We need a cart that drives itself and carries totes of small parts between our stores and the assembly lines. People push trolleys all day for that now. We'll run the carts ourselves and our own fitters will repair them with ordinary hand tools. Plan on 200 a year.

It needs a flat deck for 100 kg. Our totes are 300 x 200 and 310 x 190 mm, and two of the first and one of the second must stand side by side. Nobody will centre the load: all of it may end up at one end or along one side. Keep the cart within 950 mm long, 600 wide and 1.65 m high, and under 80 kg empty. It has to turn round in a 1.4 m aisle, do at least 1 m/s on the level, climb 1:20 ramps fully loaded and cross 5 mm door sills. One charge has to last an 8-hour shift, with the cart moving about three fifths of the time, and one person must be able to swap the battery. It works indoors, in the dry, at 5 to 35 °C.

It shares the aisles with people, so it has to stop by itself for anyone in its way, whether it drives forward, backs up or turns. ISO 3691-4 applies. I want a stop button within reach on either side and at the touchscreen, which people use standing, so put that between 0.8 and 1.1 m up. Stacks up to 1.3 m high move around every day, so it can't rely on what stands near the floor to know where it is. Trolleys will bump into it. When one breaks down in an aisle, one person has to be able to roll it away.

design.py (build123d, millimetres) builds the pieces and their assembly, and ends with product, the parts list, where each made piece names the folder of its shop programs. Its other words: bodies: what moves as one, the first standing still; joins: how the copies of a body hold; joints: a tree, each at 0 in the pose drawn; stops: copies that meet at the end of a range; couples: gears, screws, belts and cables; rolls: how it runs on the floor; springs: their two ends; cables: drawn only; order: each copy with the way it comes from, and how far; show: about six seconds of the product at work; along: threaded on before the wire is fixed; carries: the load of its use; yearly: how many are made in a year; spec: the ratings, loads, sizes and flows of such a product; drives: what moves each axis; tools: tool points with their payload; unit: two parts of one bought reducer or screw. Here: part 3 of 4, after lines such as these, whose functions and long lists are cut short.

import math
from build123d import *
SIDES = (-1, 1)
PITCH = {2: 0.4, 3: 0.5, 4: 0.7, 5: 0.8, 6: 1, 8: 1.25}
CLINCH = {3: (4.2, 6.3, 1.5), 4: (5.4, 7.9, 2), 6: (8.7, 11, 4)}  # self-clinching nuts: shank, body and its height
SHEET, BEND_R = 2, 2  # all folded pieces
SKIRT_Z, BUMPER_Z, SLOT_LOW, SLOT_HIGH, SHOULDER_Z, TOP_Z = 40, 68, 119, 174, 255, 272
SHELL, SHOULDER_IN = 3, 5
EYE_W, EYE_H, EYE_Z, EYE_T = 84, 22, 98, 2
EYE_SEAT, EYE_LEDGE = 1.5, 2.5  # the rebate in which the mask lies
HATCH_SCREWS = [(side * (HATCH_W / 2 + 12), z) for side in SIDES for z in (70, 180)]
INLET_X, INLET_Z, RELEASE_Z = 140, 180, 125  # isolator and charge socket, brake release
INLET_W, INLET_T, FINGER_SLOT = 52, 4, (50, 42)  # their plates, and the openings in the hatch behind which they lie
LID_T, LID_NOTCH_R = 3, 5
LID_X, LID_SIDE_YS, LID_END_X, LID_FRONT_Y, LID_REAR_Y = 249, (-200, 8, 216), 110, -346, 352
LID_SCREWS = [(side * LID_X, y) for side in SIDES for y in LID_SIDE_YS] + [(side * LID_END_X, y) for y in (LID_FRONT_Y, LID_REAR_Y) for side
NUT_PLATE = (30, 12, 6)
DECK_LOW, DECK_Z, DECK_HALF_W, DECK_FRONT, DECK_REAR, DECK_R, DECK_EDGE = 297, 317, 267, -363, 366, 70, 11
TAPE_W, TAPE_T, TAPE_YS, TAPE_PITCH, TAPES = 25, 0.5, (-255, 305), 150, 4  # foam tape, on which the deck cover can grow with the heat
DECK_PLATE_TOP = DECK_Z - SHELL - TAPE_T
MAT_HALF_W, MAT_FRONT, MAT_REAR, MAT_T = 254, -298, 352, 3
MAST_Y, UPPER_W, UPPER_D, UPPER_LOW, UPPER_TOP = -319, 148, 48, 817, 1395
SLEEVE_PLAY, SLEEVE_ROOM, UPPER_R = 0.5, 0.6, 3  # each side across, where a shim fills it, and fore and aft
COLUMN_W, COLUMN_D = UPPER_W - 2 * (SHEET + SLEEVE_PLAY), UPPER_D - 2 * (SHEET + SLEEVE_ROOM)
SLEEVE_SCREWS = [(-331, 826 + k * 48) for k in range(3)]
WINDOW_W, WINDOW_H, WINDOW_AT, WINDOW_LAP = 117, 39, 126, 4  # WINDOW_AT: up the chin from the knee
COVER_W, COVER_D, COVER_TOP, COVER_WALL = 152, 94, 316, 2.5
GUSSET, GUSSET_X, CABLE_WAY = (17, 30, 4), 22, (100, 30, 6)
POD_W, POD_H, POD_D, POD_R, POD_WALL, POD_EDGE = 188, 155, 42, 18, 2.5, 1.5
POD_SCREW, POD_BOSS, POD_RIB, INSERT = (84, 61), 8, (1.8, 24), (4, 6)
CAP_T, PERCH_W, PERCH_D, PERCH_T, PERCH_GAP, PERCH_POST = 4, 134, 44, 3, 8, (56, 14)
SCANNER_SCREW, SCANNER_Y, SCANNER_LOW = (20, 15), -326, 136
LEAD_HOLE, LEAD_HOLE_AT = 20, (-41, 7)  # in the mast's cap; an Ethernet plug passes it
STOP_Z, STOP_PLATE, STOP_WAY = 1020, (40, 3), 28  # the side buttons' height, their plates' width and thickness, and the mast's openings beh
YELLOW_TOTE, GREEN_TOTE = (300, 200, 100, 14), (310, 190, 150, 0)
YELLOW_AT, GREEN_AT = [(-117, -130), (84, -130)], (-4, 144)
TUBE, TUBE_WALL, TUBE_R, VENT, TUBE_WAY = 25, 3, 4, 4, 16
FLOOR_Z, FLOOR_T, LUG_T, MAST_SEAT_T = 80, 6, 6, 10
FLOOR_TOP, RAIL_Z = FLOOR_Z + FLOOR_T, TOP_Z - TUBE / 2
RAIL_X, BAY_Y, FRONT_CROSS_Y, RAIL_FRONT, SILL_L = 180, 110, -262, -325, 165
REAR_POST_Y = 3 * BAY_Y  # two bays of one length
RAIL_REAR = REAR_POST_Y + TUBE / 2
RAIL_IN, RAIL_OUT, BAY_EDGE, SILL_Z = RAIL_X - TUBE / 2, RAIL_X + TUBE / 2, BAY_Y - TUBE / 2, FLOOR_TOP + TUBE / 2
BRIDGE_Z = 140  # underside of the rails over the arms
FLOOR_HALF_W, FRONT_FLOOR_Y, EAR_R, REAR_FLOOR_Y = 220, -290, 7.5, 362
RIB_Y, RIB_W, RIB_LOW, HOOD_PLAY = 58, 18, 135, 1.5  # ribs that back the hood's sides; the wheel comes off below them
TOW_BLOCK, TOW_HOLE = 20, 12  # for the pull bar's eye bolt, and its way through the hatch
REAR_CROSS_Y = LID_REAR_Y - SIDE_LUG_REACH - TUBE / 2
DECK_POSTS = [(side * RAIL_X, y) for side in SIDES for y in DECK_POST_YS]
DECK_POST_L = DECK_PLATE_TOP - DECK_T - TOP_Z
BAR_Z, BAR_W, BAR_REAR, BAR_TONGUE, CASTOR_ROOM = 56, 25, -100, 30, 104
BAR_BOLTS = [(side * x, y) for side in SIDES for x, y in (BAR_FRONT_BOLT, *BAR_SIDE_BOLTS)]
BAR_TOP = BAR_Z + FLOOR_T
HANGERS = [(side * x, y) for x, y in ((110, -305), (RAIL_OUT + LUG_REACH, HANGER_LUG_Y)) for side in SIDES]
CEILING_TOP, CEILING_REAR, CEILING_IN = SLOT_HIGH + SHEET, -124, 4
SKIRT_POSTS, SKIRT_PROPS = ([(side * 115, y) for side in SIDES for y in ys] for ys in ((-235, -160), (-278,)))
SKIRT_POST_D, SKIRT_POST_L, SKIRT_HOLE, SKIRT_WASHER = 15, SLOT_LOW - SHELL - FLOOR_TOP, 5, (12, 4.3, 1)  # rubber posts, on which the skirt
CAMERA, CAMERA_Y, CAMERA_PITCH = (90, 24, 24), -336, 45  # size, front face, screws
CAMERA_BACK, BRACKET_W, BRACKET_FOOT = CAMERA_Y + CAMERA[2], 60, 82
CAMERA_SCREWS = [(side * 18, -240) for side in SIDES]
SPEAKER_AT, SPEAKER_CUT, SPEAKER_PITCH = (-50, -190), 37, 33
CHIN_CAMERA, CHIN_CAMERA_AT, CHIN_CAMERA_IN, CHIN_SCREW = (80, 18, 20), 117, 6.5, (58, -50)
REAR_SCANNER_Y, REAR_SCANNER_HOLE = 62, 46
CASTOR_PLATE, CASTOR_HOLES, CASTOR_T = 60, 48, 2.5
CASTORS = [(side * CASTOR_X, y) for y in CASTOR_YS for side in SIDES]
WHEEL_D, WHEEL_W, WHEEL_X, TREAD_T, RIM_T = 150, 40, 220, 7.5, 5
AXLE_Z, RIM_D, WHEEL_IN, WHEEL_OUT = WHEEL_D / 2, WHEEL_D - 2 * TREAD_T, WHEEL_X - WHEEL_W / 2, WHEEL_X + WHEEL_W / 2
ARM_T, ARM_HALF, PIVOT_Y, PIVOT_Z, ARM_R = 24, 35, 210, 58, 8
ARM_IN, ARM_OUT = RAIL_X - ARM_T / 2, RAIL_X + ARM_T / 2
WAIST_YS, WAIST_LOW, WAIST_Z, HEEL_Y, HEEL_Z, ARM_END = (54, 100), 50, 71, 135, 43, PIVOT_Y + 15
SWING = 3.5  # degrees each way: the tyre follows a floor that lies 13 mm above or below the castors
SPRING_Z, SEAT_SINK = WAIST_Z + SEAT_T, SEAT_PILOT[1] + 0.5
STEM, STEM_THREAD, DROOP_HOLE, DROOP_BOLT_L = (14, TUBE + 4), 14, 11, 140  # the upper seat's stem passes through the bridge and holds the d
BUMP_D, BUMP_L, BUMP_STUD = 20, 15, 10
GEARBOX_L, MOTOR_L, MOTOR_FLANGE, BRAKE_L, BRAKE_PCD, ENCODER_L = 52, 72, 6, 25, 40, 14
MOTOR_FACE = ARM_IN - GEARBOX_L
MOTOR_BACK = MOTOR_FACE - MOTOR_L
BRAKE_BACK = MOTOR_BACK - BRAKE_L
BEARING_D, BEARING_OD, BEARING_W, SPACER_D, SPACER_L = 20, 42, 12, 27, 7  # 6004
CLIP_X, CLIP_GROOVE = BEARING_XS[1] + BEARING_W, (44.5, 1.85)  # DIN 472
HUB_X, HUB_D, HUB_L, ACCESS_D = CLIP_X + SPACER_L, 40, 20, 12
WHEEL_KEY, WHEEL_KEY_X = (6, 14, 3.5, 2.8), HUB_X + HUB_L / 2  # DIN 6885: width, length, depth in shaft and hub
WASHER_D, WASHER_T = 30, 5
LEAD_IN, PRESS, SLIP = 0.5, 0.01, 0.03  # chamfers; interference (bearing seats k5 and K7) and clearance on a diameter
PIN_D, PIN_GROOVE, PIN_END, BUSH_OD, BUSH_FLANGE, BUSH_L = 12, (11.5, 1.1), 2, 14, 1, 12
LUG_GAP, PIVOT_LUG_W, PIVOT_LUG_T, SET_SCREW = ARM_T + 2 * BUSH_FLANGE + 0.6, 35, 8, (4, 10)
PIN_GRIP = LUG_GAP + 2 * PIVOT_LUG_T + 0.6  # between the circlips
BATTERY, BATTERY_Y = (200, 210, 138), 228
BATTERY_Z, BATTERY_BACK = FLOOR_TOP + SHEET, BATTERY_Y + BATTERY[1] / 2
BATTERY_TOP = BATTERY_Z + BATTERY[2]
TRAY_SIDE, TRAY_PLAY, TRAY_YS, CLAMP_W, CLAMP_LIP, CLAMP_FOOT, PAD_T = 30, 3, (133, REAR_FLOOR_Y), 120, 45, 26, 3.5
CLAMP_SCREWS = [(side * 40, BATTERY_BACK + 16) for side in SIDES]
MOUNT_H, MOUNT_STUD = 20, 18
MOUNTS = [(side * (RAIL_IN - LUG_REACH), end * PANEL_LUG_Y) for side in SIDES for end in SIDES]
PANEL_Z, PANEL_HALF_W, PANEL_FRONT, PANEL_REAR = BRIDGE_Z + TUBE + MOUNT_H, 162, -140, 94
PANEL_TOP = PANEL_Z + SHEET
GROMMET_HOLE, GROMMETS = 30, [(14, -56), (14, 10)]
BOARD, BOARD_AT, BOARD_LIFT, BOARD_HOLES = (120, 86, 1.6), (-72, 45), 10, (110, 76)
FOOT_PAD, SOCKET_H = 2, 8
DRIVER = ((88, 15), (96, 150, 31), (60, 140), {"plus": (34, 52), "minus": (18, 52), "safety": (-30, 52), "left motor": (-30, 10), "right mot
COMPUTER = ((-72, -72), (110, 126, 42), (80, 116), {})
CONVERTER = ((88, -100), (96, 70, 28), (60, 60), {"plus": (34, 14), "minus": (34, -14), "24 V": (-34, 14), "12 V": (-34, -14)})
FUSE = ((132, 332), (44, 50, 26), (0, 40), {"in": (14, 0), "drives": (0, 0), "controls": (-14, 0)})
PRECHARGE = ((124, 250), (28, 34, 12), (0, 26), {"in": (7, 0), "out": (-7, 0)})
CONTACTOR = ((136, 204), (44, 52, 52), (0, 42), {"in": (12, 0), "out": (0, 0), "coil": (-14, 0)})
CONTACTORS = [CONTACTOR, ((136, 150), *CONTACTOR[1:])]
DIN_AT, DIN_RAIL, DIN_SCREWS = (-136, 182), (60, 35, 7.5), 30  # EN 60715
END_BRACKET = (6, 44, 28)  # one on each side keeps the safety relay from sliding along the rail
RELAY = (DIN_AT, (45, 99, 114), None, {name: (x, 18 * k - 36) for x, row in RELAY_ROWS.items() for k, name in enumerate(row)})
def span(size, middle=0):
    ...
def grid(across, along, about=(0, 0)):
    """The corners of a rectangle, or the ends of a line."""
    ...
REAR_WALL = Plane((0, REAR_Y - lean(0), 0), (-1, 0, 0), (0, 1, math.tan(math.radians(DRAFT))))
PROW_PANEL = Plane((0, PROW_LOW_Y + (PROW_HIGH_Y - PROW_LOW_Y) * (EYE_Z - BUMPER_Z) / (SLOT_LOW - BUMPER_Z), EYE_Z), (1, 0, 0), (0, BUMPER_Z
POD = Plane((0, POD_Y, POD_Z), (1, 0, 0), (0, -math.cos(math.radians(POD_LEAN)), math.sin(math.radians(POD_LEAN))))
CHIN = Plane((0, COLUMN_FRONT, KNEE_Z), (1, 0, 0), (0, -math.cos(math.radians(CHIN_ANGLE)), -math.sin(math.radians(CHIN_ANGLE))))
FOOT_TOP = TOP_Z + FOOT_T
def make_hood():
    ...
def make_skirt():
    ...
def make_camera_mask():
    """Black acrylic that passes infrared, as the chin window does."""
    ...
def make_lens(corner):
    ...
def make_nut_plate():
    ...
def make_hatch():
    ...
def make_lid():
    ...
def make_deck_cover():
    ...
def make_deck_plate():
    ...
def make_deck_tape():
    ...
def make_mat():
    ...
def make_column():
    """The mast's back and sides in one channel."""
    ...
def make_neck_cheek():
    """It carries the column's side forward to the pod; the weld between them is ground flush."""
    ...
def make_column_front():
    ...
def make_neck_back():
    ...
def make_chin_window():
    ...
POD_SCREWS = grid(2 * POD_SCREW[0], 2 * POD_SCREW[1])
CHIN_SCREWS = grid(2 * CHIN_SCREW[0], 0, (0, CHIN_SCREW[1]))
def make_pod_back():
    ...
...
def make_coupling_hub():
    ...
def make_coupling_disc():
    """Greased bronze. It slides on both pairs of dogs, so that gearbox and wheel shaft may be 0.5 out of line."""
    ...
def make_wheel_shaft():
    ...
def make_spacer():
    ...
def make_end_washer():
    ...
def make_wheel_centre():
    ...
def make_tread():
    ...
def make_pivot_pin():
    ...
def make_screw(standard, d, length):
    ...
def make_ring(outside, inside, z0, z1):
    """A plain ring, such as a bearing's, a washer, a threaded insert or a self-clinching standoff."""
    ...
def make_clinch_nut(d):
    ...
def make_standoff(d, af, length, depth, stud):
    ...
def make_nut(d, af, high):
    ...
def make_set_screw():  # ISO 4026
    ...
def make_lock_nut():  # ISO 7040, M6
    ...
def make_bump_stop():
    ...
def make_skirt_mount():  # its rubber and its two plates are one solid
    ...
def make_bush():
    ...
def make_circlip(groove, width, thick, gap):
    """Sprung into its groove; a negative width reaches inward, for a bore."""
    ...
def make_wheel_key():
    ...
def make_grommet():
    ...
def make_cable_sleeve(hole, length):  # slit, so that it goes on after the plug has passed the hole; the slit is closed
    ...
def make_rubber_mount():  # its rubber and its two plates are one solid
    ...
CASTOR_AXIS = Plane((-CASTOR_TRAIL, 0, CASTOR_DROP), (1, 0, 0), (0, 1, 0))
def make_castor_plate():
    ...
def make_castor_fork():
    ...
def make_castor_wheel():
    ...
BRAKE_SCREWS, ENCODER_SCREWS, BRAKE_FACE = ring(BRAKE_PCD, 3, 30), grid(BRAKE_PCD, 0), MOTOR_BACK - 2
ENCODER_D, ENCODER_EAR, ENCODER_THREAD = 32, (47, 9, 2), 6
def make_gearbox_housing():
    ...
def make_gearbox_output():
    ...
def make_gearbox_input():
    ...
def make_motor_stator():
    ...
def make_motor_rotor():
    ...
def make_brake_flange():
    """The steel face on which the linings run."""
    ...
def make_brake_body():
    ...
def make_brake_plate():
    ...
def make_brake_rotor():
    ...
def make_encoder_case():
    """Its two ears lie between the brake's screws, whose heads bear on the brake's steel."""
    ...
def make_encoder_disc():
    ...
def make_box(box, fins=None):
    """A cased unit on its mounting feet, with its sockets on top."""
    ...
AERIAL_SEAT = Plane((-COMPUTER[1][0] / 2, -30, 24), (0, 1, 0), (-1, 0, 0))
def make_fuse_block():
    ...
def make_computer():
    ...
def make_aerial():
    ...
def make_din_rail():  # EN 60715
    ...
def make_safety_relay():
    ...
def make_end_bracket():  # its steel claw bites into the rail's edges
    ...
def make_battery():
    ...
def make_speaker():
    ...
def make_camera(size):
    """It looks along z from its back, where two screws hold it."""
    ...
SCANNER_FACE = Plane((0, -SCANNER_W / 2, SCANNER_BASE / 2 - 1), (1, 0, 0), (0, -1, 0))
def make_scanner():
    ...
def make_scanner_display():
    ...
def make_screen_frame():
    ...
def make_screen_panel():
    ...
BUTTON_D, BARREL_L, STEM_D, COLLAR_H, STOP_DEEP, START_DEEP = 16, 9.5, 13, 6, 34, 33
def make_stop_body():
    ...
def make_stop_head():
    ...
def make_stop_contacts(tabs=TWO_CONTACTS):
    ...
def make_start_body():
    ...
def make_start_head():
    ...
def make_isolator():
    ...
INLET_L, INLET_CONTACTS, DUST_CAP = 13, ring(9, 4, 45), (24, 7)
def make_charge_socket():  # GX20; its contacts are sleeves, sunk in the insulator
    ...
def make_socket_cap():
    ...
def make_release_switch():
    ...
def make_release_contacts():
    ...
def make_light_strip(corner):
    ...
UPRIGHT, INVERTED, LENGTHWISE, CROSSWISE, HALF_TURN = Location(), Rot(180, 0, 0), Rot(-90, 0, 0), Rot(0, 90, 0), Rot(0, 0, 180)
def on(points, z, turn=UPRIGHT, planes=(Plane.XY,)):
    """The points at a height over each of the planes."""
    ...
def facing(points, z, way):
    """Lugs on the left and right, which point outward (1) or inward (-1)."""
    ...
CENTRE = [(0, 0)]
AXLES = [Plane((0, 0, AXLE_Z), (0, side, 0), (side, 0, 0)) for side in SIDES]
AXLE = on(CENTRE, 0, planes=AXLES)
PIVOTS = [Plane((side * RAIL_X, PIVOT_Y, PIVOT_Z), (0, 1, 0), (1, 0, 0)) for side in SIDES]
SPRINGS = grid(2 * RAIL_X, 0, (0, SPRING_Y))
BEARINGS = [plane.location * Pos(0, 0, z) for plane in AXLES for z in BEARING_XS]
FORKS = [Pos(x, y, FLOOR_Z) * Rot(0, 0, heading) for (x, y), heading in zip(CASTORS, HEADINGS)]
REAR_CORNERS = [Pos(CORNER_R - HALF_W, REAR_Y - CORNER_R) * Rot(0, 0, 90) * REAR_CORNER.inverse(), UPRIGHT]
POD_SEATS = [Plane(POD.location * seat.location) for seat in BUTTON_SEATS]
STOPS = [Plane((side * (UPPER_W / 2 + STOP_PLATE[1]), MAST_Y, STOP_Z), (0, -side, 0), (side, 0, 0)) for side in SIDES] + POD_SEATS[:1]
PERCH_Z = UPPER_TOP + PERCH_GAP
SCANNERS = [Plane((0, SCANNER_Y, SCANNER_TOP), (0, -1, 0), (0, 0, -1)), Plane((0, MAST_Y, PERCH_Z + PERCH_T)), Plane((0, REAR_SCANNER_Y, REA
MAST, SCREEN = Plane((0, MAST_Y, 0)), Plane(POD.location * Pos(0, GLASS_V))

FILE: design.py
COLUMN_SIDES = [(Plane((side * COLUMN_W / 2, 0, 0), (0, side, 0), (side, 0, 0)), [(side * y, z) for y, z in SLEEVE_SCREWS]) for side in SIDES]
CAMERA_SEAT = Plane((0, CAMERA_BACK, EYE_Z), (1, 0, 0), (0, -1, 0))
INLET_PLATES = [Plane((side * INLET_X, RAIL_REAR, 0), (-1, 0, 0), (0, 1, 0)) for side in SIDES]
CHARGE_SEAT, ISOLATOR_SEAT = (Plane(plate * Pos(0, INLET_Z)) for plate in INLET_PLATES)
RELEASE_SEAT = Plane(INLET_PLATES[0] * Pos(0, RELEASE_Z, INLET_T))
SIDE_LUGS, LID_NUTS = ([(side * LID_X, y) for side in SIDES for y in ys] for ys in (LID_SIDE_YS[:2], LID_SIDE_YS[2:]))  # the last pair only joins lid and hood
HOOD_LUG_Z = TOP_Z - SHELL - LUG_T
BOARD_Z, RELAY_Z = PANEL_TOP + BOARD_LIFT, FLOOR_TOP + DIN_RAIL[2]

if __name__ == "__main__":

    def each(piece, places):
        return [place * piece for place in places]

    assembly = Compound(children=[
        Pos(0, 0, FLOOR_Z) * make_front_floor(),  # Front floor-1
        Pos(0, 0, FLOOR_Z) * make_rear_floor(),  # Rear floor-1
        *each(make_post(), on([(side * RAIL_X, y) for side in SIDES for y in (-BAY_Y, BAY_Y, REAR_POST_Y)], FLOOR_TOP)),  # Post
        *each(make_sill(), on(grid(2 * RAIL_X, 0, (0, -BAY_Y - TUBE / 2 - SILL_L)), SILL_Z, Rot(-90, 0, 180))),  # Sill
        *each(make_bridge(), on(grid(2 * RAIL_X, 0, (0, -BAY_EDGE)), BRIDGE_Z + TUBE / 2, LENGTHWISE)),  # Bridge
        *each(make_spring_post(), on(SPRINGS, BRIDGE_Z, INVERTED)),  # Spring post
        *each(make_top_rail(), on([(side * RAIL_X, RAIL_FRONT) for side in SIDES], RAIL_Z, Rot(-90, 0, 180))),  # Top rail
        *each(make_cross_tube(), [Pos(-RAIL_IN, y, z) * CROSSWISE for y, z in ((-BAY_Y, SILL_Z), (BAY_Y, SILL_Z), (FRONT_CROSS_Y, RAIL_Z), (BAY_Y, RAIL_Z), (REAR_CROSS_Y, RAIL_Z))]),  # Cross tube
        Pos(0, 0, TOP_Z - MAST_SEAT_T) * make_mast_seat(),  # Mast seat-1
        *each(make_tapped_lug(), facing(MOUNTS, BRIDGE_Z + TUBE - LUG_T, -1)),  # Tapped lug
        *each(make_hood_lug(), facing(SIDE_LUGS, HOOD_LUG_Z, 1) + on(LID_SCREWS[8:], HOOD_LUG_Z, Rot(0, 0, 90))),  # Hood lug
        *each(make_front_lug(), on(LID_SCREWS[6:8], HOOD_LUG_Z, Rot(0, 0, -90))),  # Front lug
        *each(make_hanger_lug(), facing(HANGERS[2:], TOP_Z - MAST_SEAT_T, 1)),  # Hanger lug
        *each(make_pivot_lug(), [pivot.location * Pos(0, 0, z) * Rot(0, 0, -90) for pivot in PIVOTS for z in (-LUG_GAP / 2 - PIVOT_LUG_T, LUG_GAP / 2)]),  # Pivot lug
        *each(make_deck_post(), on(DECK_POSTS, TOP_Z)),  # Deck post
        Pos(0, 0, FLOOR_TOP) * make_battery_tray(),  # Battery tray-1
        Pos(0, REAR_FLOOR_Y, FLOOR_Z - TOW_BLOCK / 2) * Rot(90, 0, 0) * make_tow_block(),  # Tow block-1
        *each(make_hood_rib(), [turn * Plane.XZ.offset(y - LUG_T / 2).location for turn in (HALF_TURN, UPRIGHT) for y in span(2 * RIB_Y)]),  # Hood rib
        INLET_PLATES[1].location * make_isolator_plate(),  # Isolator plate-1
        INLET_PLATES[0].location * make_socket_plate(),  # Socket plate-1
        Pos(0, 0, BAR_Z) * make_bumper(),  # Bumper-1
        *each(make_bumper_spacer(), on(BAR_BOLTS, BAR_TOP)),  # Bumper spacer
        *each(make_screw("ISO4017", 8, 30), on(BAR_BOLTS, BAR_Z, INVERTED)),  # Bumper bolt
        *each(make_castor_plate(), on(CASTORS, FLOOR_Z)),  # Castor plate
        *each(make_castor_fork(), FORKS),  # Castor fork
        *each(make_castor_wheel(), [fork * CASTOR_AXIS.location for fork in FORKS]),  # Castor wheel
        *each(make_screw("ISO4017", 6, 10), on(CASTOR_BOLTS, FLOOR_Z - CASTOR_T, INVERTED)),  # Castor bolt
        *each(make_arm(), on([(-PIVOT_Y, -PIVOT[1])], -ARM_T / 2, planes=PIVOTS)),  # Arm
        *each(make_bush(), [pivot.location * turn * Pos(0, 0, ARM_T / 2) for pivot in PIVOTS for turn in (INVERTED, UPRIGHT)]),  # Bush
        *each(make_pivot_pin(), on(CENTRE, 0, planes=PIVOTS)),  # Pivot pin
        *each(make_circlip(PIN_GROOVE[0], 1.8, 1, 3.3), [pivot.location * turn * Pos(0, 0, PIN_GRIP / 2 + 0.05) for pivot in PIVOTS for turn in (INVERTED, UPRIGHT)]),  # Pin circlip
        *each(make_set_screw(), on(PIVOT_LUGS, PIVOT_Z - (PIN_D - SLIP) / 2 - SET_SCREW[1], INVERTED)),  # Set screw
        *each(make_bump_stop(), on(grid(2 * RAIL_X, 0), BRIDGE_Z, INVERTED)),  # Bump stop
        *each(make_spring_seat(), on(SPRINGS, WAIST_Z)),  # Spring seat
        *each(make_spring(), on(SPRINGS, SPRING_Z)),  # Spring
        *each(make_screw("ISO4017", 8, DROOP_BOLT_L), on(SPRINGS, DROOP_Z, INVERTED)),  # Droop bolt
        *each(make_nut(8, 13, 6.8), on(SPRINGS, BRIDGE_Z + STEM[1])),  # Droop nut
        *each(make_bearing_housing(), AXLE),  # Bearing housing
        *each(make_ring(BEARING_OD, SPACER_D, 0, BEARING_W), BEARINGS),  # Bearing outer ring

        *each(make_ring(SPACER_D, BEARING_D, 0, BEARING_W), BEARINGS),  # Bearing inner ring
        *each(make_spacer(), [place * Pos(0, 0, BEARING_W) for place in BEARINGS]),  # Spacer
        *each(make_circlip(CLIP_GROOVE[0], -4.1, 1.75, 7.1), on(CENTRE, CLIP_X + 0.05, planes=AXLES)),  # Bearing circlip
        *each(make_screw("ISO4762", 5, 40), on(FLANGE_BOLTS, FLANGE_END, planes=AXLES)),  # Housing screw
        *each(make_coupling_hub(), AXLE),  # Coupling hub
        *each(make_coupling_disc(), AXLE),  # Coupling disc
        *each(make_wheel_shaft(), AXLE),  # Wheel shaft
        *each(make_wheel_key(), on([(BEARING_D / 2 - WHEEL_KEY[2], 0)], WHEEL_KEY_X, CROSSWISE, AXLES)),  # Wheel key
        *each(make_wheel_centre(), AXLE),  # Wheel centre
        *each(make_tread(), AXLE),  # Tread
        *each(make_end_washer(), on(CENTRE, HUB_X + HUB_L, planes=AXLES)),  # End washer
        *each(make_screw("ISO4017", 8, 20), on(CENTRE, HUB_X + HUB_L + WASHER_T, planes=AXLES)),  # Wheel bolt
        *each(make_gearbox_housing(), AXLE),  # Gearbox housing
        *each(make_gearbox_output(), AXLE),  # Gearbox output
        *each(make_gearbox_input(), AXLE),  # Gearbox input
        *each(make_motor_stator(), AXLE),  # Motor stator
        *each(make_motor_rotor(), AXLE),  # Motor rotor
        *each(make_screw("ISO4762", 4, 14), on(FLANGE_BOLTS, MOTOR_FACE - MOTOR_FLANGE, INVERTED, AXLES)),  # Motor screw
        *each(make_brake_flange(), AXLE),  # Brake flange
        *each(make_brake_body(), AXLE),  # Brake body
        *each(make_brake_plate(), AXLE),  # Brake plate
        *each(make_brake_rotor(), AXLE),  # Brake rotor
        *each(make_encoder_case(), AXLE),  # Encoder case
        *each(make_encoder_disc(), AXLE),  # Encoder disc
        *each(make_screw("ISO4762", 3, 30), on(BRAKE_SCREWS, BRAKE_BACK, INVERTED, AXLES)),  # Brake screw
        *each(make_screw("ISO7380", 3, 6), on(ENCODER_SCREWS, BRAKE_BACK - ENCODER_EAR[2], INVERTED, AXLES)),  # Encoder screw
        Pos(0, BATTERY_Y, BATTERY_Z) * make_battery(),  # Battery-1
        Pos(0, BATTERY_BACK, BATTERY_Z) * make_battery_clamp(),  # Battery clamp-1
        Pos(0, BATTERY_BACK, BATTERY_TOP + PAD_T - PAD_FREE) * make_battery_pad(),  # Battery pad-1
        *each(make_screw("ISO4017", 6, 10), on(CLAMP_SCREWS, BATTERY_Z + SHEET)),  # Clamp bolt
        Pos(*FUSE[0], FLOOR_TOP) * make_fuse_block(),  # Fuse block-1
        *each(make_box(CONTACTOR), on([at for at, *_ in CONTACTORS], FLOOR_TOP)),  # Contactor
        Pos(*PRECHARGE[0], FLOOR_TOP) * make_box(PRECHARGE),  # Precharge resistor-1
        Pos(*DIN_AT, FLOOR_TOP) * make_din_rail(),  # DIN rail-1
        Pos(*DIN_AT, RELAY_Z) * make_safety_relay(),  # Safety relay-1
        *each(make_end_bracket(), on(grid(RELAY[1][0] + END_BRACKET[0], 0, DIN_AT), RELAY_Z)),  # End bracket
        *each(make_screw("ISO7380", 4, 8), on(GEAR_SCREWS, FLOOR_TOP + FOOT_PAD) + on(RAIL_SCREWS, FLOOR_TOP + 1) + on(CAMERA_SCREWS, FLOOR_TOP + SHEET)),  # Floor screw
        *each(make_rubber_mount(), on(MOUNTS, PANEL_Z - MOUNT_H)),  # Rubber mount
        Pos(0, 0, PANEL_Z) * make_electronics_plate(),  # Electronics plate-1
        *each(make_lock_nut(), on(MOUNTS, PANEL_TOP)),  # Mount nut
        *each(make_clinch_nut(4), on(PANEL_NUTS, PANEL_Z, INVERTED)),  # Plate nut
        *each(make_ring(CLINCH[3][0], 3, 0, SHEET + BOARD_LIFT), on(BOARD_POSTS, PANEL_Z)),  # Board standoff
        *each(make_grommet(), on(GROMMETS, PANEL_TOP)),  # Grommet
        Pos(*DRIVER[0], PANEL_TOP) * make_box(DRIVER, (range(-12, 45, 8), (-60, 38))),  # Motor driver-1
        Pos(*CONVERTER[0], PANEL_TOP) * make_box(CONVERTER, (range(-20, 21, 8), (-22, 22))),  # Converter-1
        Pos(*COMPUTER[0], PANEL_TOP) * make_computer(),  # Computer-1
        Pos(*COMPUTER[0], PANEL_TOP) * AERIAL_SEAT.location * make_aerial(),  # Aerial-1
        *each(make_screw("ISO7380", 4, 8), on(PANEL_NUTS, PANEL_TOP + FOOT_PAD)),  # Plate screw
        Pos(*BOARD_AT, BOARD_Z) * make_control_board(),  # Control board-1
        *each(make_screw("ISO7380", 3, 6), on(BOARD_POSTS, BOARD_Z + BOARD[2])),  # Board screw
        Pos(0, -BAY_Y - TUBE / 2, SILL_Z) * Rot(90, 0, 0) * make_cable_sleeve(TUBE_WAY, TUBE),  # Tube sleeve-1
        Pos(*SPEAKER_AT, FLOOR_Z) * INVERTED * make_speaker(),  # Speaker-1
        *each(make_screw("ISO7380", 3, 6), on(SPEAKER_SCREWS, FLOOR_Z - 1, INVERTED)),  # Speaker screw
        Pos(0, CAMERA_BACK, FLOOR_TOP) * make_camera_bracket(),  # Camera bracket-1
        CAMERA_SEAT.location * make_camera(CAMERA),  # Skirt camera-1
        *each(make_screw("ISO7380", 3, 6), on(grid(CAMERA_PITCH, 0), -SHEET, INVERTED, [CAMERA_SEAT]) + on(CHIN_CAMERA_SCREWS, -SHEET, INVERTED, [CHIN_SEAT])),  # Camera screw
        *each(make_skirt_mount(), on(SKIRT_POSTS + SKIRT_PROPS, FLOOR_TOP)),  # Skirt mount
        make_skirt(),  # Skirt-1
        PROW_PANEL.offset(-EYE_SEAT).location * make_camera_mask(),  # Camera mask-1
        *each(make_ring(*SKIRT_WASHER[:2], 0, SKIRT_WASHER[2]), on(SKIRT_POSTS, SLOT_LOW)),  # Skirt washer
        *each(make_screw("ISO7380", 4, 8), on(SKIRT_POSTS, SLOT_LOW + SKIRT_WASHER[2])),  # Skirt screw
        Pos(0, 0, SLOT_HIGH) * make_slot_ceiling(),  # Slot ceiling-1
        *each(make_hanger(), on(HANGERS, CEILING_TOP)),  # Hanger
        *each(make_screw("ISO7380", 6, 12), on(HANGERS, SLOT_HIGH, INVERTED)),  # Ceiling screw
        *each(make_screw("ISO10642", 6, 20), on(HANGERS, TOP_Z)),  # Hanger screw
        Pos(0, SCANNER_Y, CEILING_TOP) * make_scanner_bracket(),  # Scanner bracket-1
        *each(make_clinch_nut(4), on(HAT_SCREWS, SLOT_HIGH, INVERTED)),  # Ceiling nut
        *each(make_screw("ISO7380", 4, 6), on(HAT_SCREWS, CEILING_TOP + SHEET)),  # Bracket screw
        *each(make_scanner(), on(CENTRE, 0, planes=SCANNERS)),  # Scanner
        *each(make_scanner_display(), on(CENTRE, 0, SCANNER_FACE.location, SCANNERS)),  # Scanner display
        *each(make_screw("ISO10642", 3, 8), on(SCANNER_SCREWS, 0.1 - PERCH_T, INVERTED, SCANNERS[1:2])),  # Top scanner screw
        *each(make_screw("ISO7380", 3, 6), on(SCANNER_SCREWS, -SHEET, INVERTED, SCANNERS[:1])),  # Slot scanner screw
        make_hood(),  # Hood-1
        *each(make_nut_plate(), on(LID_NUTS, TOP_Z - SHELL - NUT_PLATE[2], Rot(0, 0, 90)) + on(HATCH_SCREWS, -SHELL - NUT_PLATE[2], Rot(0, 0, 90), [REAR_WALL])),  # Nut plate
        make_lens("front left"),  # Front left lens-1
        make_lens("front right"),  # Front right lens-1
        *each(make_lens("rear"), REAR_CORNERS),  # Rear lens
        make_light_strip("front left"),  # Front left light-1
        make_light_strip("front right"),  # Front right light-1
        *each(make_light_strip("rear"), REAR_CORNERS),  # Rear light
        *each(make_stop_plate(), [Plane.YZ.offset(x).location for x in (-UPPER_W / 2 - STOP_PLATE[1], UPPER_W / 2)]),  # Stop plate
        *each(make_stop_body(), on(CENTRE, 0, planes=STOPS)),  # Stop body
        *each(make_stop_head(), on(CENTRE, 0, planes=STOPS)),  # Stop head
        *each(make_stop_contacts(), on(CENTRE, 0, planes=STOPS)),  # Stop contacts
        *each(make_nut(BUTTON_D, 19, 3), on(CENTRE, -STOP_PLATE[1], INVERTED, STOPS[:2]) + on(CENTRE, -POD_WALL, INVERTED, POD_SEATS) + on(CENTRE, -INLET_T, INVERTED, [RELEASE_SEAT])),  # Button nut
        ISOLATOR_SEAT.location * make_isolator(),  # Isolator-1
        ISOLATOR_SEAT.offset(INLET_T).location * make_nut(22, 27, 4),  # Isolator nut-1
        CHARGE_SEAT.location * make_charge_socket(),  # Charge socket-1
        CHARGE_SEAT.offset(INLET_T).location * make_nut(20, 23, 2),  # Socket nut-1
        CHARGE_SEAT.offset(INLET_L).location * make_socket_cap(),  # Socket cap-1
        RELEASE_SEAT.location * make_release_switch(),  # Release switch-1
        RELEASE_SEAT.location * make_release_contacts(),  # Release contacts-1
        REAR_WALL.location * make_hatch(),  # Hatch-1
        *each(make_screw("ISO7380", 6, 12), on(HATCH_SCREWS, SHEET, planes=[REAR_WALL])),  # Hatch screw
        Pos(0, 0, TOP_Z) * make_lid(),  # Lid-1
        *each(make_clinch_nut(4), on(REAR_HAT_SCREWS, TOP_Z + LID_T)),  # Lid nut
        Pos(0, REAR_SCANNER_Y, TOP_Z) * INVERTED * make_rear_scanner_bracket(),  # Rear scanner bracket-1
        *each(make_screw("ISO7380", 4, 8), on(REAR_HAT_SCREWS, TOP_Z - SHEET, INVERTED)),  # Rear bracket screw
        *each(make_screw("ISO7380", 3, 6), on(SCANNER_SCREWS, -SHEET, INVERTED, SCANNERS[2:])),  # Rear scanner screw
        *each(make_screw("ISO7380", 6, 12), on(LID_SCREWS, TOP_Z + LID_T)),  # Lid screw
        Pos(0, 0, TOP_Z + DECK_POST_L) * make_deck_plate(),  # Deck plate-1
        *each(make_deck_tape(), on([((k - (TAPES - 1) / 2) * TAPE_PITCH, 0) for k in range(TAPES)], DECK_PLATE_TOP)),  # Deck tape
        make_deck_cover(),  # Deck cover-1
        *each(make_screw("ISO10642", 6, 16), on(DECK_POSTS, DECK_PLATE_TOP)),  # Deck screw
        Pos(0, 0, DECK_Z) * make_mat(),  # Mat-1
        Pos(0, MAST_Y, TOP_Z) * make_mast_foot(),  # Mast foot-1
        make_column(),  # Column-1
        *each(make_neck_cheek(), [Plane.YZ.offset(x).location for x in (-COLUMN_W / 2, COLUMN_W / 2 - SHEET)]),  # Neck cheek
        make_column_front(),  # Column front-1
        make_neck_back(),  # Neck back-1
        POD.offset(-POD_D).location * make_pod_back(),  # Pod back-1
        *each(make_clinch_nut(3), on(CHIN_SCREWS, -POD_D, INVERTED, [POD])),  # Chin nut
        *each(make_gusset(), [Plane((x - end * GUSSET[2] / 2, MAST_Y + end * COLUMN_D / 2, FOOT_TOP), (0, end, 0), (end, 0, 0)).location for end in SIDES for x in span(2 * GUSSET_X)]),  # Gusset
        *each(make_screw("ISO4762", 8, 16), on(MAST_BOLTS, FOOT_TOP)),  # Mast bolt
        *each(make_foot_cover(), [Pos(0, MAST_Y, TOP_Z) * turn for turn in (UPRIGHT, HALF_TURN)]),  # Foot cover
        *each(make_screw("ISO10642", 4, 40), on(COVER_SCREWS, COVER_TOP - 0.1, planes=[MAST])),  # Cover screw
        *each(make_chin_window(), on([(0, WINDOW_AT)], -2 * SHEET, planes=[CHIN])),  # Chin window
        make_chin_bracket(),  # Chin bracket-1
        *each(make_camera(CHIN_CAMERA), on([(0, CHIN_CAMERA_AT)], 0, planes=[CHIN_SEAT])),  # Chin camera
        *each(make_screw("ISO7380", 3, 6), on(CHIN_SCREWS, 2 * SHEET - POD_D, planes=[POD])),  # Chin screw
        POD.location * make_pod(),  # Pod-1
        *each(make_ring(INSERT[0], 3, -INSERT[1], 0), on(POD_SCREWS, SHEET - POD_D, INVERTED, [POD])),  # Insert
        *each(make_screw("ISO7380", 3, 8), on(POD_SCREWS, -POD_D, INVERTED, [POD])),  # Pod screw
        SCREEN.location * make_screen_frame(),  # Screen frame-1
        SCREEN.location * make_screen_panel(),  # Screen panel-1
        POD_SEATS[1].location * make_start_body(),  # Start body-1
        POD_SEATS[1].location * make_start_head(),  # Start head-1
        Pos(0, MAST_Y, UPPER_LOW) * make_upper_mast(),  # Upper mast-1
        *each(make_clinch_nut(6), [place for plane, at in COLUMN_SIDES for place in on(at, -SHEET, INVERTED, [plane])]),  # Column nut
        *each(make_mast_shim(), [plane.location * Pos(at[0][0], UPPER_LOW) for plane, at in COLUMN_SIDES]),  # Mast shim
        *each(make_screw("ISO7380", 6, 12), [place for plane, at in COLUMN_SIDES for place in on(at, SLEEVE_PLAY + SHEET + STOP_PLATE[1], planes=[plane])]),  # Mast screw
        Pos(0, MAST_Y, UPPER_TOP - CAP_T) * make_mast_cap(),  # Mast cap-1
        *each(make_standoff(3, 5.5, PERCH_GAP, 6, 6), on(PERCH_POSTS, UPPER_TOP, planes=[MAST])),  # Scanner standoff
        Pos(0, MAST_Y, PERCH_Z) * make_scanner_plate(),  # Scanner plate-1
        *each(make_screw("ISO10642", 3, 8), on(PERCH_POSTS, PERCH_Z + PERCH_T - 0.1, planes=[MAST])),  # Standoff screw
        *each(make_cable_sleeve(LEAD_HOLE, CAP_T), on([LEAD_HOLE_AT], UPPER_TOP, planes=[MAST])),  # Cap sleeve
        *each(make_tote(*YELLOW_TOTE), on(YELLOW_AT, DECK_Z + MAT_T, Rot(0, 0, 90))),  # Yellow tote
        Pos(*GREEN_AT, DECK_Z + MAT_T) * make_tote(*GREEN_TOTE),  # Green tote-1
    ])


# Pieces

STEEL, ALUMINIUM, SHEET_ALUMINIUM = "mild steel S235", "aluminium 6061-T6", "aluminium 5052-H32"
WHITE, GREY, BLACK, ORANGE = "#f0eeea paint", "#3a3d42 paint", "#17181a paint", "#d9682a plastic"
MADE = [
    (STEEL, GREY, "Front floor, Rear floor, Post, Sill, Bridge, Spring post, Top rail, Cross tube, Mast seat, Tapped lug, Hood lug, Front lug, Hanger lug, Pivot lug, Deck post, Battery tray, Hood rib, Isolator plate, Socket plate, Bumper, Bumper spacer, Tow block"),
    (STEEL, WHITE, "Mast foot, Column, Neck cheek, Column front, Neck back, Pod back, Gusset, Stop plate"),
    (STEEL, "zinc steel", "Battery clamp, Spring seat, Nut plate, Hanger, Spacer, End washer"),
    ("steel C45", "blackened steel", "Wheel shaft, Coupling hub, Pivot pin"),
    ("spring steel", "blackened spring steel", "Spring"),
    ("phosphor bronze", "bronze", "Coupling disc"),
    ("stainless steel 304", "stainless steel", "Mast shim"),
    (ALUMINIUM, "aluminium", "Arm, Bearing housing, Wheel centre"),
    ("aluminium 6063-T6", WHITE, "Upper mast"),
    (SHEET_ALUMINIUM, "aluminium", "Electronics plate, Camera bracket, Scanner bracket, Rear scanner bracket, Chin bracket, Deck plate"),
    (SHEET_ALUMINIUM, WHITE, "Slot ceiling, Hatch, Mast cap, Scanner plate"),
    (SHEET_ALUMINIUM, BLACK, "Lid"),
    ("ABS", WHITE, "Hood, Skirt"),
    ("ABS", "#f0eeea plastic", "Pod, Foot cover"),
    ("ABS", "#1f2022 plastic", "Deck cover"),
    ("resin", "#a9dcff plastic", "Front left lens, Front right lens, Rear lens"),
    ("acrylic", "#0b0d0e plastic", "Camera mask, Chin window"),
    ("TPU", ORANGE, "Tread"),
    ("foam", "#b8b6ae plastic", "Mat"),
    ("foam", "black rubber", "Battery pad"),
    ("FR4", "green", "Control board"),
]
# Screws that clamp metal to metal take medium threadlocker, which is not listed as a join
# Those through or in ABS (skirt, lid, hatch, foot cover, pod) go in dry, as threadlocker cracks it: M3 and M4 to 0.5 N m, M6 to 1.5
STANDARD = {
    "ISO4017 M6x10": "Castor bolt, Clamp bolt",
    "ISO4017 M8x20": "Wheel bolt",
    "ISO4017 M8x30": "Bumper bolt",
    f"ISO4017 M8x{DROOP_BOLT_L}": "Droop bolt",
    "ISO4032 M8": "Droop nut",
    "ISO4026 M4x10": "Set screw",
    "ISO4762 M3x30": "Brake screw",
    "ISO4762 M4x14": "Motor screw",
    "ISO4762 M5x40": "Housing screw",
    "ISO4762 M8x16": "Mast bolt",
    "ISO7380 M3x6": "Board screw, Speaker screw, Camera screw, Slot scanner screw, Rear scanner screw, Chin screw, Encoder screw",
    "ISO7380 M3x8": "Pod screw",
    "ISO7380 M4x6": "Bracket screw",
    "ISO7380 M4x8": "Floor screw, Plate screw, Skirt screw, Rear bracket screw",
    "ISO7380 M6x12": "Ceiling screw, Hatch screw, Lid screw, Mast screw",
    "ISO10642 M3x8": "Top scanner screw, Standoff screw",
    "ISO10642 M4x40": "Cover screw",
    "ISO10642 M6x16": "Deck screw",
    "ISO10642 M6x20": "Hanger screw",
    "ISO7040 M6": "Mount nut",
    "CLINCH M3": "Chin nut",
    "CLINCH M4": "Plate nut, Ceiling nut, Lid nut",
    "CLINCH M6": "Column nut",
    "STANDOFF M3x12": "Board standoff",
    "INSERT M3x6": "Insert",
    "BEARING 6004": "Bearing outer ring, Bearing inner ring",  # 2RS: sealed on both sides and greased for life
}


def threads(d, z0, z1, at=CENTRE, male=False, pitch=None):
    return [{"male": male, "d": d, "pitch": pitch or PITCH.get(d, 1), "from": [x, y, z0], "to": [x, y, z1]} for x, y in at]


def unit(sold_as, material, finish, grams, tapped=None, **more):
    return {"bought": sold_as, "material": material, "finish": finish, "grams": grams, **({"threads": tapped} if tapped else {}), **more}


CASTOR = "swivel castor, top plate 60 x 60, 63 x 22 polyurethane, 80 kg"
GEARBOX = "planetary gearbox 60 mm, 20:1, two stages, 25 N m, keyed 14 mm shaft with lip seal"
MOTOR = "brushless motor 60 mm, 24 V 150 W, 3000 rpm, 0.48 N m, Hall sensors, keyed rear shaft"
BRAKE = "spring-applied brake 0.5 N m with steel flange, 24 V 7 W, rated for emergency stops of 100 J, for a 6 mm keyed shaft, tapped for an encoder"
ENCODER = "incremental encoder kit, 1000 lines, 5 V, two separate read heads, aluminium case, push-on hub for 6 mm"
SCANNER = "safety laser scanner 58 mm, 25 m, 10 to 30 V 3 W, Ethernet, with switched protective fields and two self-tested outputs at its supply voltage"
TOUCHSCREEN = "6.5 inch touchscreen, 12 V 5 W"
STOP = "emergency stop button 16 mm, 23 mm head, twist release, 2 NC"
START = "panel push button 16 mm, green, momentary, 3 A"
RELEASE = "selector switch 16 mm, two positions, 2 NO and 2 NC, all separate, on 8 tabs, 3 A"
LIGHT = "LED strip 24 V 2 W, silicone coated, self-adhesive"
DARK = "#141517 plastic"
UNITS = {
    "Castor plate": unit(CASTOR, "zinc steel", "zinc steel", 110),
    "Castor fork": unit(CASTOR, "zinc steel", "zinc steel", 140),
    "Castor wheel": unit(CASTOR, "polyurethane", ORANGE, 75),
    "Bush": unit("flanged plain bush 12 x 14 x 12, flange 20, plastic", "filled pa6 with solid lubricant", "dark grey plastic", 1),
    "Pin circlip": unit("shaft circlip DIN 471 12 x 1, groove 11.5 x 1.1", "spring steel", "blackened spring steel", 0.5),
    "Bearing circlip": unit("bore circlip DIN 472 42 x 1.75, groove 44.5 x 1.85", "spring steel", "blackened spring steel", 5.4),
    "Bump stop": unit("rubber buffer 20 x 15, one stud M6 x 10", "rubber", "black rubber", 12, threads(6, 0, -BUMP_STUD, male=True)),
    "Wheel key": unit("parallel key DIN6885 A 6 x 6 x 14, steel C45", "steel C45", "bright steel", 3.6),
    "Gearbox housing": unit(GEARBOX, "steel", "blackened steel", 560, threads(5, ARM_IN, ARM_IN - 12, FLANGE_BOLTS) + threads(4, MOTOR_FACE, MOTOR_FACE + 10, FLANGE_BOLTS)),
    "Gearbox output": unit(GEARBOX, "steel", "bright steel", 330),
    "Gearbox input": unit(GEARBOX, "steel", "bright steel", 40),
    "Motor stator": unit(MOTOR, "aluminium", BLACK, 800, threads(3, MOTOR_BACK, MOTOR_BACK + 10, BRAKE_SCREWS)),
    "Motor rotor": unit(MOTOR, "steel", "bright steel", 280),
    "Brake flange": unit(BRAKE, STEEL, "nitrided grey steel", 24),
    "Brake body": unit(BRAKE, STEEL, "zinc steel", 148, threads(3, BRAKE_BACK, BRAKE_BACK + ENCODER_THREAD, ENCODER_SCREWS)),
    "Brake plate": unit(BRAKE, STEEL, "nitrided grey steel", 29),
    "Brake rotor": unit(BRAKE, "steel hub, aluminium disc with linings", "black linings", 13),
    "Encoder case": unit(ENCODER, "aluminium", BLACK, 18),
    "Encoder disc": unit(ENCODER, "acetal (POM)", "white plastic", 1.5),
    "Battery": unit("lithium iron phosphate battery 25.6 V 40 Ah, with protection board, thermistor, CAN charge gauge, handle, a fused 2 A outlet and a fused charge port with blocking diode", "ABS", "#24466e plastic", 9300),
    "Fuse block": unit("fuse block 32 V, two ways, with fuses of 40 A and 10 A", "PA6", DARK, 60),
    "Contactor": unit("DC contactor 50 A with mirror contact, coil 24 V 1.8 W", "PA6", DARK, 170),
    "Precharge resistor": unit("wirewound resistor 22 ohm, rated 10 W, in an aluminium case", "aluminium", "aluminium", 20),
    "Converter": unit("DC-DC converter, 18 to 36 V in, regulated outputs 12 V 60 W and 24 V 50 W", "aluminium", "aluminium", 300),
    "DIN rail": unit("mounting rail EN 60715, 35 x 7.5", "zinc steel", "zinc steel", 22),
    "End bracket": unit("snap-on end bracket for a 35 mm rail to EN 60715, 6 wide, with steel claw", "PA6", "grey plastic", 4),
    "Safety relay": unit("programmable safety controller 24 V 4 W, CAN, 6 two-channel inputs, 2 encoder inputs for safe speed and direction, field switching and supply for 2 scanners, contactor feedback, 5 timed outputs of 2 A", "PA6", "yellow plastic", 300),
    "Rubber mount": unit("rubber buffer mount 20 x 20 M6, two studs 18 mm", "steel and rubber", "black rubber", 23, threads(6, 0, -MOUNT_STUD, male=True) + threads(6, MOUNT_H, MOUNT_H + MOUNT_STUD, male=True)),
    "Grommet": unit("rubber grommet for a 30 mm hole, 30 x 24, 2 mm panel", "rubber", "black rubber", 4.2, flexible=True),
    "Tube sleeve": unit("slit rubber cable sleeve for a 16 mm hole, 25 long", "rubber", "black rubber", 2.5),
    "Cap sleeve": unit("slit rubber cable sleeve for a 20 mm hole, 4 mm panel", "rubber", "black rubber", 1),
    "Motor driver": unit("dual brushless motor driver 24 V, 2 x 10 A, 2 x 20 A peak, CAN, separate logic supply, quick-stop input and two-channel safe torque off", "aluminium", BLACK, 450),
    "Computer": unit("fanless computer 12 V 25 W, with RS-232, gyroscope, wireless and sensor supply", "aluminium", "aluminium", 750, [{"male": False, "d": 6, "pitch": 1, "from": list(AERIAL_SEAT.origin), "to": list(AERIAL_SEAT.offset(-6).origin)}]),
    "Aerial": unit("stub aerial 2.4 and 5 GHz", "PC", DARK, 4, threads(6, 0, -5, male=True)),
    "Speaker": unit("loudspeaker 40 mm, 8 ohm, 3 W", "zinc steel", "zinc steel", 44),
    "Skirt camera": unit("stereo depth camera 90 mm, USB, 5 V 3 W", "aluminium", DARK, 75, threads(3, 0, 6, grid(CAMERA_PITCH, 0))),
    "Chin camera": unit("stereo depth camera 80 mm, USB, 5 V 2 W", "aluminium", DARK, 45, threads(3, 0, 6, grid(CAMERA_PITCH, 0))),
    "Skirt mount": unit("rubber buffer mount 15 x 30 M4, one stud 10 mm and one tapped hole", "steel and rubber", "black rubber", 10, threads(4, 0, -10, male=True) + threads(4, SKIRT_POST_L, SKIRT_POST_L - 6)),
    "Deck tape": unit("double-sided foam tape 25 x 0.5, 560 long", "foam", "grey rubber", 6),
    "Skirt washer": unit("large washer ISO 7093 M4, 12 x 4.3 x 1", "zinc steel", "zinc steel", 0.8),
    "Scanner standoff": unit("male-female hexagon standoff M3 x 8 + 6, 5.5 across flats, nickel-plated brass", "brass", "nickel", 1.8, threads(3, -1.5 * PITCH[3], -6, male=True) + threads(3, PERCH_GAP, PERCH_GAP - 6)),
    "Scanner": unit(SCANNER, "aluminium", DARK, 170, threads(3, 0, 6, SCANNER_SCREWS)),
    "Scanner display": unit(SCANNER, "glass", "#3f6fb5 plastic", 1),
    **{name: unit(LIGHT, "silicone", "#d8f0ff plastic", 7) for name in ("Front left light", "Front right light", "Rear light")},
    "Stop body": unit(STOP, "brass", "chrome", 14, threads(BUTTON_D, 0, -BARREL_L, male=True)),
    "Stop head": unit(STOP, "aluminium", "#c4121f paint", 9),
    "Stop contacts": unit(STOP, "PA6", "grey plastic", 6),
    "Start body": unit(START, "stainless steel 304", "stainless steel", 14, threads(BUTTON_D, 0, -15, male=True)),
    "Start head": unit(START, "aluminium", "#12914a paint", 4),
    "Button nut": unit("panel nut M16 x 1", "brass", "nickel", 2.4, threads(BUTTON_D, 0, 3)),
    "Isolator": unit("battery isolator switch 24 V 100 A, 22 mm", "PA6", "red plastic", 70, threads(22, 0, 11, male=True)),
    "Isolator nut": unit("panel nut M22 x 1", "PA6", DARK, 2, threads(22, 0, 4)),
    "Charge socket": unit("charge socket GX20, 4 sleeve contacts, 10 A", "zinc alloy", "nickel", 19, threads(20, 0, INLET_L, male=True)),
    "Socket cap": unit("push-on dust cap for GX20", "rubber", "black rubber", 2),
    "Release switch": unit(RELEASE, "PA6", DARK, 10, threads(BUTTON_D, 0, -BARREL_L, male=True)),
    "Release contacts": unit(RELEASE, "PA6", "grey plastic", 6),
    "Socket nut": unit("panel nut M20 x 1", "brass", "nickel", 2.4, threads(20, 0, 2)),
    "Screen frame": unit(TOUCHSCREEN, "glass", DARK, 230),
    "Screen panel": unit(TOUCHSCREEN, "glass", "#8fb0ee plastic", 60),
    "Yellow tote": unit("stacking box 300 x 200 x 100", "PP", "#f2d016 plastic", 330, prop=True),
    "Green tote": unit("stacking box 310 x 190 x 150", "PP", "#1f9e58 plastic", 420, prop=True),
}
PIECES = {
    **{name: {"folder": name.lower().replace(" ", "_"), "material": material, "finish": finish} for material, finish, names in MADE for name in names.split(", ")},
    **{name: {"bought": size} for size, names in STANDARD.items() for name in names.split(", ")},
    **UNITS,
}
PIECES["Spring post"]["threads"] = threads(8, SEAT_TOP, SEAT_TOP - STEM_THREAD)
PIECES["Tow block"]["threads"] = threads(8, 0, TOW_BLOCK)
PIECES["Mast screw"]["finish"] = PIECES["Cover screw"]["finish"] = "stainless steel"


# Bodies, joins and joints


def copies(name, count=1, lot=0):
    """The copies of a piece; with lot, those of that side or corner."""
    return [f"{name}-{lot * count + k + 1}" for k in range(count)]


def set_of(lot, *names):
    return [f"{name}-{lot + 1}" for name in names]


def joined(how, pieces, to):
    return [[a, b, how] for a in pieces for b in to]


def paired(how, pieces, others):
    return [[a, b, how] for a, b in zip(pieces, others)]


HANDS = ("left", "right")
CORNERS = [f"{end} {hand}" for end in ("front", "rear") for hand in HANDS]
LENSES = ["Front left lens-1", "Front right lens-1", *copies("Rear lens", 2)]
LIGHTS = [name.replace("lens", "light") for name in LENSES]
BODIES, JOINTS, JOINS = {"frame": []}, [], []

for n, (hand, side) in enumerate(zip(HANDS, SIDES)):
    BODIES[f"{hand} arm"] = set_of(n, "Arm", "Bearing housing", "Bearing circlip", "Gearbox housing", "Motor stator", "Brake flange", "Brake body", "Brake plate", "Encoder case", "Spring seat")
    BODIES[f"{hand} arm"] += copies("Bush", 2, n) + copies("Bearing outer ring", 2, n) + copies("Housing screw", 4, n) + copies("Motor screw", 4, n) + copies("Brake screw", 3, n)
    BODIES[f"{hand} arm"] += copies("Encoder screw", 2, n)
    BODIES[f"{hand} wheel"] = set_of(n, "Wheel shaft", "Wheel key", "Wheel centre", "Tread", "End washer", "Wheel bolt", "Coupling disc", "Coupling hub", "Gearbox output") + copies("Bearing inner ring", 2, n) + copies("Spacer", 2, n)
    BODIES[f"{hand} rotor"] = set_of(n, "Motor rotor", "Gearbox input", "Brake rotor", "Encoder disc")
    JOINTS += [  # the floor holds the wheel up against its spring
        {"name": f"{hand} suspension", "type": "hinge", "on": "frame", "moves": f"{hand} arm", "at": list(PIVOTS[n].origin), "axis": [-1, 0, 0], "range": [-SWING, SWING], "holds_by": "load"},
        {"name": f"{hand} wheel", "type": "hinge", "on": f"{hand} arm", "moves": f"{hand} wheel", "at": [side * WHEEL_X, 0, AXLE_Z], "axis": [1, 0, 0]},
        {"name": f"{hand} rotor", "type": "hinge", "on": f"{hand} arm", "moves": f"{hand} rotor", "at": [side * MOTOR_FACE, 0, AXLE_Z], "axis": [1, 0, 0]},
    ]
    posts = copies("Post", 3, n)
    JOINS += joined("weld", [posts[0], *copies("Sill", 1, n)], ["Front floor-1"]) + joined("weld", [*posts[1:], *copies("Pivot lug", 2, n)], ["Rear floor-1"])
    JOINS += paired("weld", posts, copies("Sill", 1, n)) + paired("weld", posts, copies("Cross tube", 2))
    JOINS += joined("weld", [*posts[:2], *copies("Tapped lug", 2, n), *copies("Hood rib", 2, n), *copies("Spring post", 1, n)], copies("Bridge", 1, n))
    JOINS += joined("weld", [*posts, *copies("Cross tube", 5)[2:], "Mast seat-1", *copies("Hood lug", 2, n), *copies("Hanger lug", 1, n), *copies("Deck post", 3, n)], copies("Top rail", 1, n))
    JOINS += joined("press", copies("Bush", 2, n), copies("Arm", 1, n)) + joined("press", copies("Bearing outer ring", 2, n), copies("Bearing housing", 1, n)) + joined("press", copies("Bearing inner ring", 2, n), copies("Wheel shaft", 1, n))
    JOINS += joined("snap", copies("Pin circlip", 2, n), copies("Pivot pin", 1, n)) + [[*set_of(n, "Bearing circlip", "Bearing housing"), "snap"]]
    JOINS += [[*set_of(n, "Tread", "Wheel centre"), "overmould"], [*set_of(n, "Encoder disc", "Motor rotor"), "press"]]
for n, (corner, fork) in enumerate(zip(CORNERS, FORKS)):
    axle = Plane(fork * CASTOR_AXIS.location)
    BODIES[f"{corner} fork"], BODIES[f"{corner} castor"] = copies("Castor fork", 1, n), copies("Castor wheel", 1, n)
    JOINTS += [
        {"name": f"{corner} swivel", "type": "hinge", "on": "frame", "moves": f"{corner} fork", "at": list(fork.position), "axis": [0, 0, 1]},
        {"name": f"{corner} castor", "type": "hinge", "on": f"{corner} fork", "moves": f"{corner} castor", "at": list(axle.origin), "axis": list(axle.z_dir)},
    ]
# Welds are MIG fillets on the frame and TIG seams, dressed flush, on the mast
JOINS += paired("weld", ["Cross tube-1", "Cross tube-2", "Battery tray-1", "Cross tube-3"], ["Front floor-1", "Rear floor-1", "Rear floor-1", "Mast seat-1"])
JOINS += paired("weld", ["Socket plate-1", "Isolator plate-1"], ["Post-3", "Post-6"]) + joined("weld", copies("Hood lug", 2, 2), ["Cross tube-5"])
JOINS += [["Tow block-1", "Rear floor-1", "weld"]]
JOINS += joined("weld", copies("Front lug", 2), ["Mast seat-1"]) + joined("weld", copies("Bumper spacer", 6), ["Bumper-1"])
JOINS += joined("weld", ["Mast foot-1", "Column front-1", *copies("Neck cheek", 2), *copies("Gusset", 2, 1)], ["Column-1"]) + joined("weld", ["Column front-1", *copies("Gusset", 4)], ["Mast foot-1"])
JOINS += joined("weld", ["Column front-1", "Neck back-1", "Pod back-1"], copies("Neck cheek", 2)) + joined("weld", copies("Gusset", 2), ["Column front-1"]) + [["Mast cap-1", "Upper mast-1", "weld"]]
JOINS += joined("press", copies("Plate nut", 12) + copies("Board standoff", 6), ["Electronics plate-1"]) + joined("snap", copies("Grommet", 2), ["Electronics plate-1"])
JOINS += joined("press", copies("Ceiling nut", 4), ["Slot ceiling-1"]) + joined("press", copies("Lid nut", 4), ["Lid-1"])
JOINS += joined("press", copies("Column nut", 6), ["Column-1"]) + joined("press", copies("Chin nut", 2), ["Pod back-1"])
JOINS += joined("press", copies("Insert", 4), ["Pod-1"])  # the knurled inserts are melted in
JOINS += joined("glue", copies("Nut plate", 6) + LENSES, ["Hood-1"]) + paired("glue", LIGHTS, LENSES)
JOINS += paired("glue", set_of(0, "Camera mask", "Chin window", "Screen frame", "Battery pad"), set_of(0, "Skirt", "Column front", "Pod", "Battery clamp"))
JOINS += joined("glue", copies("Deck tape", TAPES), ["Deck plate-1", "Deck cover-1"])
JOINS += paired("snap", set_of(0, "Tube sleeve", "Cap sleeve"), set_of(0, "Cross tube", "Mast cap")) + [["Socket cap-1", "Charge socket-1", "press"]]
JOINS += joined("snap", ["Safety relay-1", *copies("End bracket", 2)], ["DIN rail-1"])
JOINS += [["Mat-1", "Deck cover-1", "rests"]] + joined("rests", [*copies("Yellow tote", 2), "Green tote-1"], ["Mat-1"])


# Order of assembly

UP, DOWN, FORE, AFT, LEFT, RIGHT = (0, 0, 1), (0, 0, -1), (0, -1, 0), (0, 1, 0), (-1, 0, 0), (1, 0, 0)


def put(names, way=None, travel=40, **more):
    return {"put": [names] if isinstance(names, str) else names, **({"from": list(way), "travel": travel} if way else {}), **more}


def group(name, *steps):
    return {"group": name, "steps": list(steps)}


def castor(n):
    bolts = zip(copies("Castor bolt", 4, n), grid(CASTOR_HOLES, CASTOR_HOLES))
    return [put(set_of(n, "Castor plate", "Castor fork", "Castor wheel"), DOWN, 65), *[put(bolt, path=[[0, 0, -10.5], [x, y, 0]]) for bolt, (x, y) in bolts]]


def drive_module(n):
    hand, out, inward = HANDS[n], (SIDES[n], 0, 0), (-SIDES[n], 0, 0)
    one = lambda *names: set_of(n, *names)
    bearing = lambda k: set_of(2 * n + k, "Bearing outer ring", "Bearing inner ring")
    return [
        group(f"{hand} hub", put(one("Bearing housing")), put(one("Wheel shaft"), inward, 70), put(bearing(0), out, 65), put(copies("Spacer", 1, 2 * n), out, 50), put(bearing(1), out, 45), put(one("Bearing circlip"), out, 30)),
        group(
            f"{hand} motor", put(one("Motor stator", "Motor rotor")), put(one("Brake flange", "Brake body", "Brake plate", "Brake rotor"), inward), put(copies("Brake screw", 3, n), inward, 50),
            put(one("Encoder case", "Encoder disc"), inward, 20), put(copies("Encoder screw", 2, n), inward, 20),
        ),
        group(f"{hand} tyre", put(one("Wheel centre")), put(one("Tread"), in_place="moulded")),
        group(
            f"{hand} drive", put(one("Arm")), put(copies("Bush", 1, 2 * n), LEFT, 20), put(copies("Bush", 1, 2 * n + 1), RIGHT, 20),
            put(one("Gearbox housing", "Gearbox output", "Gearbox input"), inward), put(one("Coupling hub"), out), put(one("Coupling disc"), out),
            put(f"@{hand} hub", out), put(copies("Housing screw", 4, n), out, 50),  # the shaft is turned until its dogs drop in and the flange lies flat, before any screw
            put(f"@{hand} motor", inward), put(copies("Motor screw", 4, n), inward, 90), put(copies("Spacer", 1, 2 * n + 1), out), put(one("Wheel key"), (0, SIDES[n], 0), 10),
            put(f"@{hand} tyre", out, 60), put(one("End washer"), out, 10), put(one("Wheel bolt"), out, 30), put(one("Spring seat"), UP, 10), put(one("Spring"), UP, 15),
        ),
        put(one("Bump stop"), DOWN, 100), put(f"@{hand} drive", DOWN, 120), put(one("Pivot pin"), out, 90),
        put(copies("Pin circlip", 1, 2 * n), LEFT, 10), put(copies("Pin circlip", 1, 2 * n + 1), RIGHT, 10), put(copies("Set screw", 2, n), DOWN, 15),
        put(one("Droop bolt"), DOWN, 150), put(one("Droop nut"), UP, 20),  # the arm is pinned while it hangs with its spring free, and this bolt draws it up
    ]


def stop_button(n):
    front, behind = STOPS[n].z_dir, -STOPS[n].z_dir
    return [put(set_of(n, "Stop body", "Stop head"), front, 35), put(copies("Button nut", 1, n), behind, 12), put(copies("Stop contacts", 1, n), behind, 6)]


def behind_plate(name, side, lift=0):
    """Through the battery's bay to the inner face of a switch plate; lift takes it over the tray's side."""
    return put(name, path=[[0, -30, 0], *[[0, 0, lift]] * bool(lift), [-side * INLET_X, 0, 0], [0, 150, 0]])


WALL_OUT, WALL_IN = REAR_WALL.z_dir, -REAR_WALL.z_dir
ORDER = [
    group(
        "frame", put("Rear floor-1"), put(copies("Pivot lug", 4), DOWN), put("Tow block-1", DOWN), put("Battery tray-1", UP), put(["Post-2", "Post-5"], UP), put("Cross tube-2", UP, 180),
        put(["Post-3", "Post-6"], UP), put(copies("Bridge", 2), FORE), put(copies("Spring post", 2), DOWN), put(copies("Tapped lug", 4), UP), put(["Post-1", "Post-4"], FORE),
        put("Front floor-1", DOWN), put("Cross tube-1", UP, 180), put(copies("Sill", 2), UP), put(copies("Top rail", 2), UP), put(copies("Cross tube", 5)[2:], UP), put("Mast seat-1", UP),
        put(copies("Hood lug", 6) + copies("Front lug", 2) + copies("Hanger lug", 2), UP), put(copies("Deck post", 6), UP),
        put(copies("Hood rib", 2), LEFT, 110), put(copies("Hood rib", 2, 1), RIGHT, 110), put(["Isolator plate-1", "Socket plate-1"], AFT),
    ),
    put("@frame"),
    group("bumper", put("Bumper-1"), put(copies("Bumper spacer", 6), UP)), put("@bumper", DOWN), put(copies("Bumper bolt", 6), DOWN),
    *castor(0), *castor(1), *castor(2), *castor(3), *drive_module(0), *drive_module(1),
    put("Fuse block-1", AFT, 70), put(["Precharge resistor-1", "DIN rail-1", *copies("Contactor", 2)], UP, 60), put(copies("Floor screw", 10), UP, 20), put("Safety relay-1", UP, 200),
    put(copies("End bracket", 2), UP, 200),
    behind_plate("Isolator-1", 1), behind_plate("Charge socket-1", -1), put("Release switch-1", AFT, 60), put(["Isolator nut-1", "Socket nut-1"], AFT, 30),
    behind_plate("Button nut-5", -1, 15), behind_plate("Release contacts-1", -1, 15), put("Socket cap-1", AFT, 10),
    put("Battery-1", AFT, 260), group("clamp", put("Battery clamp-1"), put("Battery pad-1", DOWN, 10)), put("@clamp", path=[[0, 0, 5], [0, 80, 0]]), put(copies("Clamp bolt", 2), UP, 15),
    group(
        "electronics", put("Electronics plate-1"), put(copies("Plate nut", 12) + copies("Board standoff", 6), DOWN, 15), put(copies("Grommet", 2), UP, 10),
        put(["Motor driver-1", "Converter-1", "Computer-1", "Control board-1"], UP), put(copies("Plate screw", 12) + copies("Board screw", 6), UP, 12), put("Aerial-1", LEFT, 10),
    ),
    put(copies("Rubber mount", 4), UP, 130), put("@electronics", UP, 130), put(copies("Mount nut", 4), UP, 100),
    put("Tube sleeve-1", FORE, 30), put("Speaker-1", DOWN), put(copies("Speaker screw", 4), DOWN, 10), put(copies("Skirt mount", 6), UP, 15),
    group("skirt camera", put("Camera bracket-1"), put("Skirt camera-1", FORE, 10), put(copies("Camera screw", 2), AFT, 10)), put("@skirt camera", FORE, 60), put(copies("Floor screw", 2, 5), UP, 200),
    group("skirt", put("Skirt-1"), put("Camera mask-1", PROW_PANEL.z_dir, 10)), put("@skirt", FORE, 320), put(copies("Skirt washer", 4), UP, 10), put(copies("Skirt screw", 4), UP, 15),
    group(
        "ceiling", put("Slot ceiling-1"), put(copies("Ceiling nut", 4), DOWN, 10), put("Scanner bracket-1", UP, 10), put(copies("Bracket screw", 4), UP, 10),
        put(set_of(0, "Scanner", "Scanner display"), DOWN, 50), put(copies("Slot scanner screw", 4), UP, 10), put(copies("Hanger", 4), UP, 10), put(copies("Ceiling screw", 4), DOWN, 15),
    ),
    put("@ceiling", FORE, 330), put(copies("Hanger screw", 4), UP, 25),
    *[group(f"{corner} lamp", put(lens), put(light, UP, 20)) for corner, lens, light in zip(CORNERS, LENSES, LIGHTS)],
    group(
        "hood", put("Hood-1"), put(copies("Nut plate", 2), DOWN, 15), put(copies("Nut plate", 6)[2:], WALL_IN, 15), *[put(f"@{corner} lamp", UP) for corner in CORNERS],
    ),
    put("@hood", UP, 280),  # it lies on the frame's lugs, open at the top; its lights are plugged in
    group("chin camera", put("Chin bracket-1"), put("Chin camera-1", CHIN.z_dir, 10), put(copies("Camera screw", 2, 1), -CHIN.z_dir, 10)),
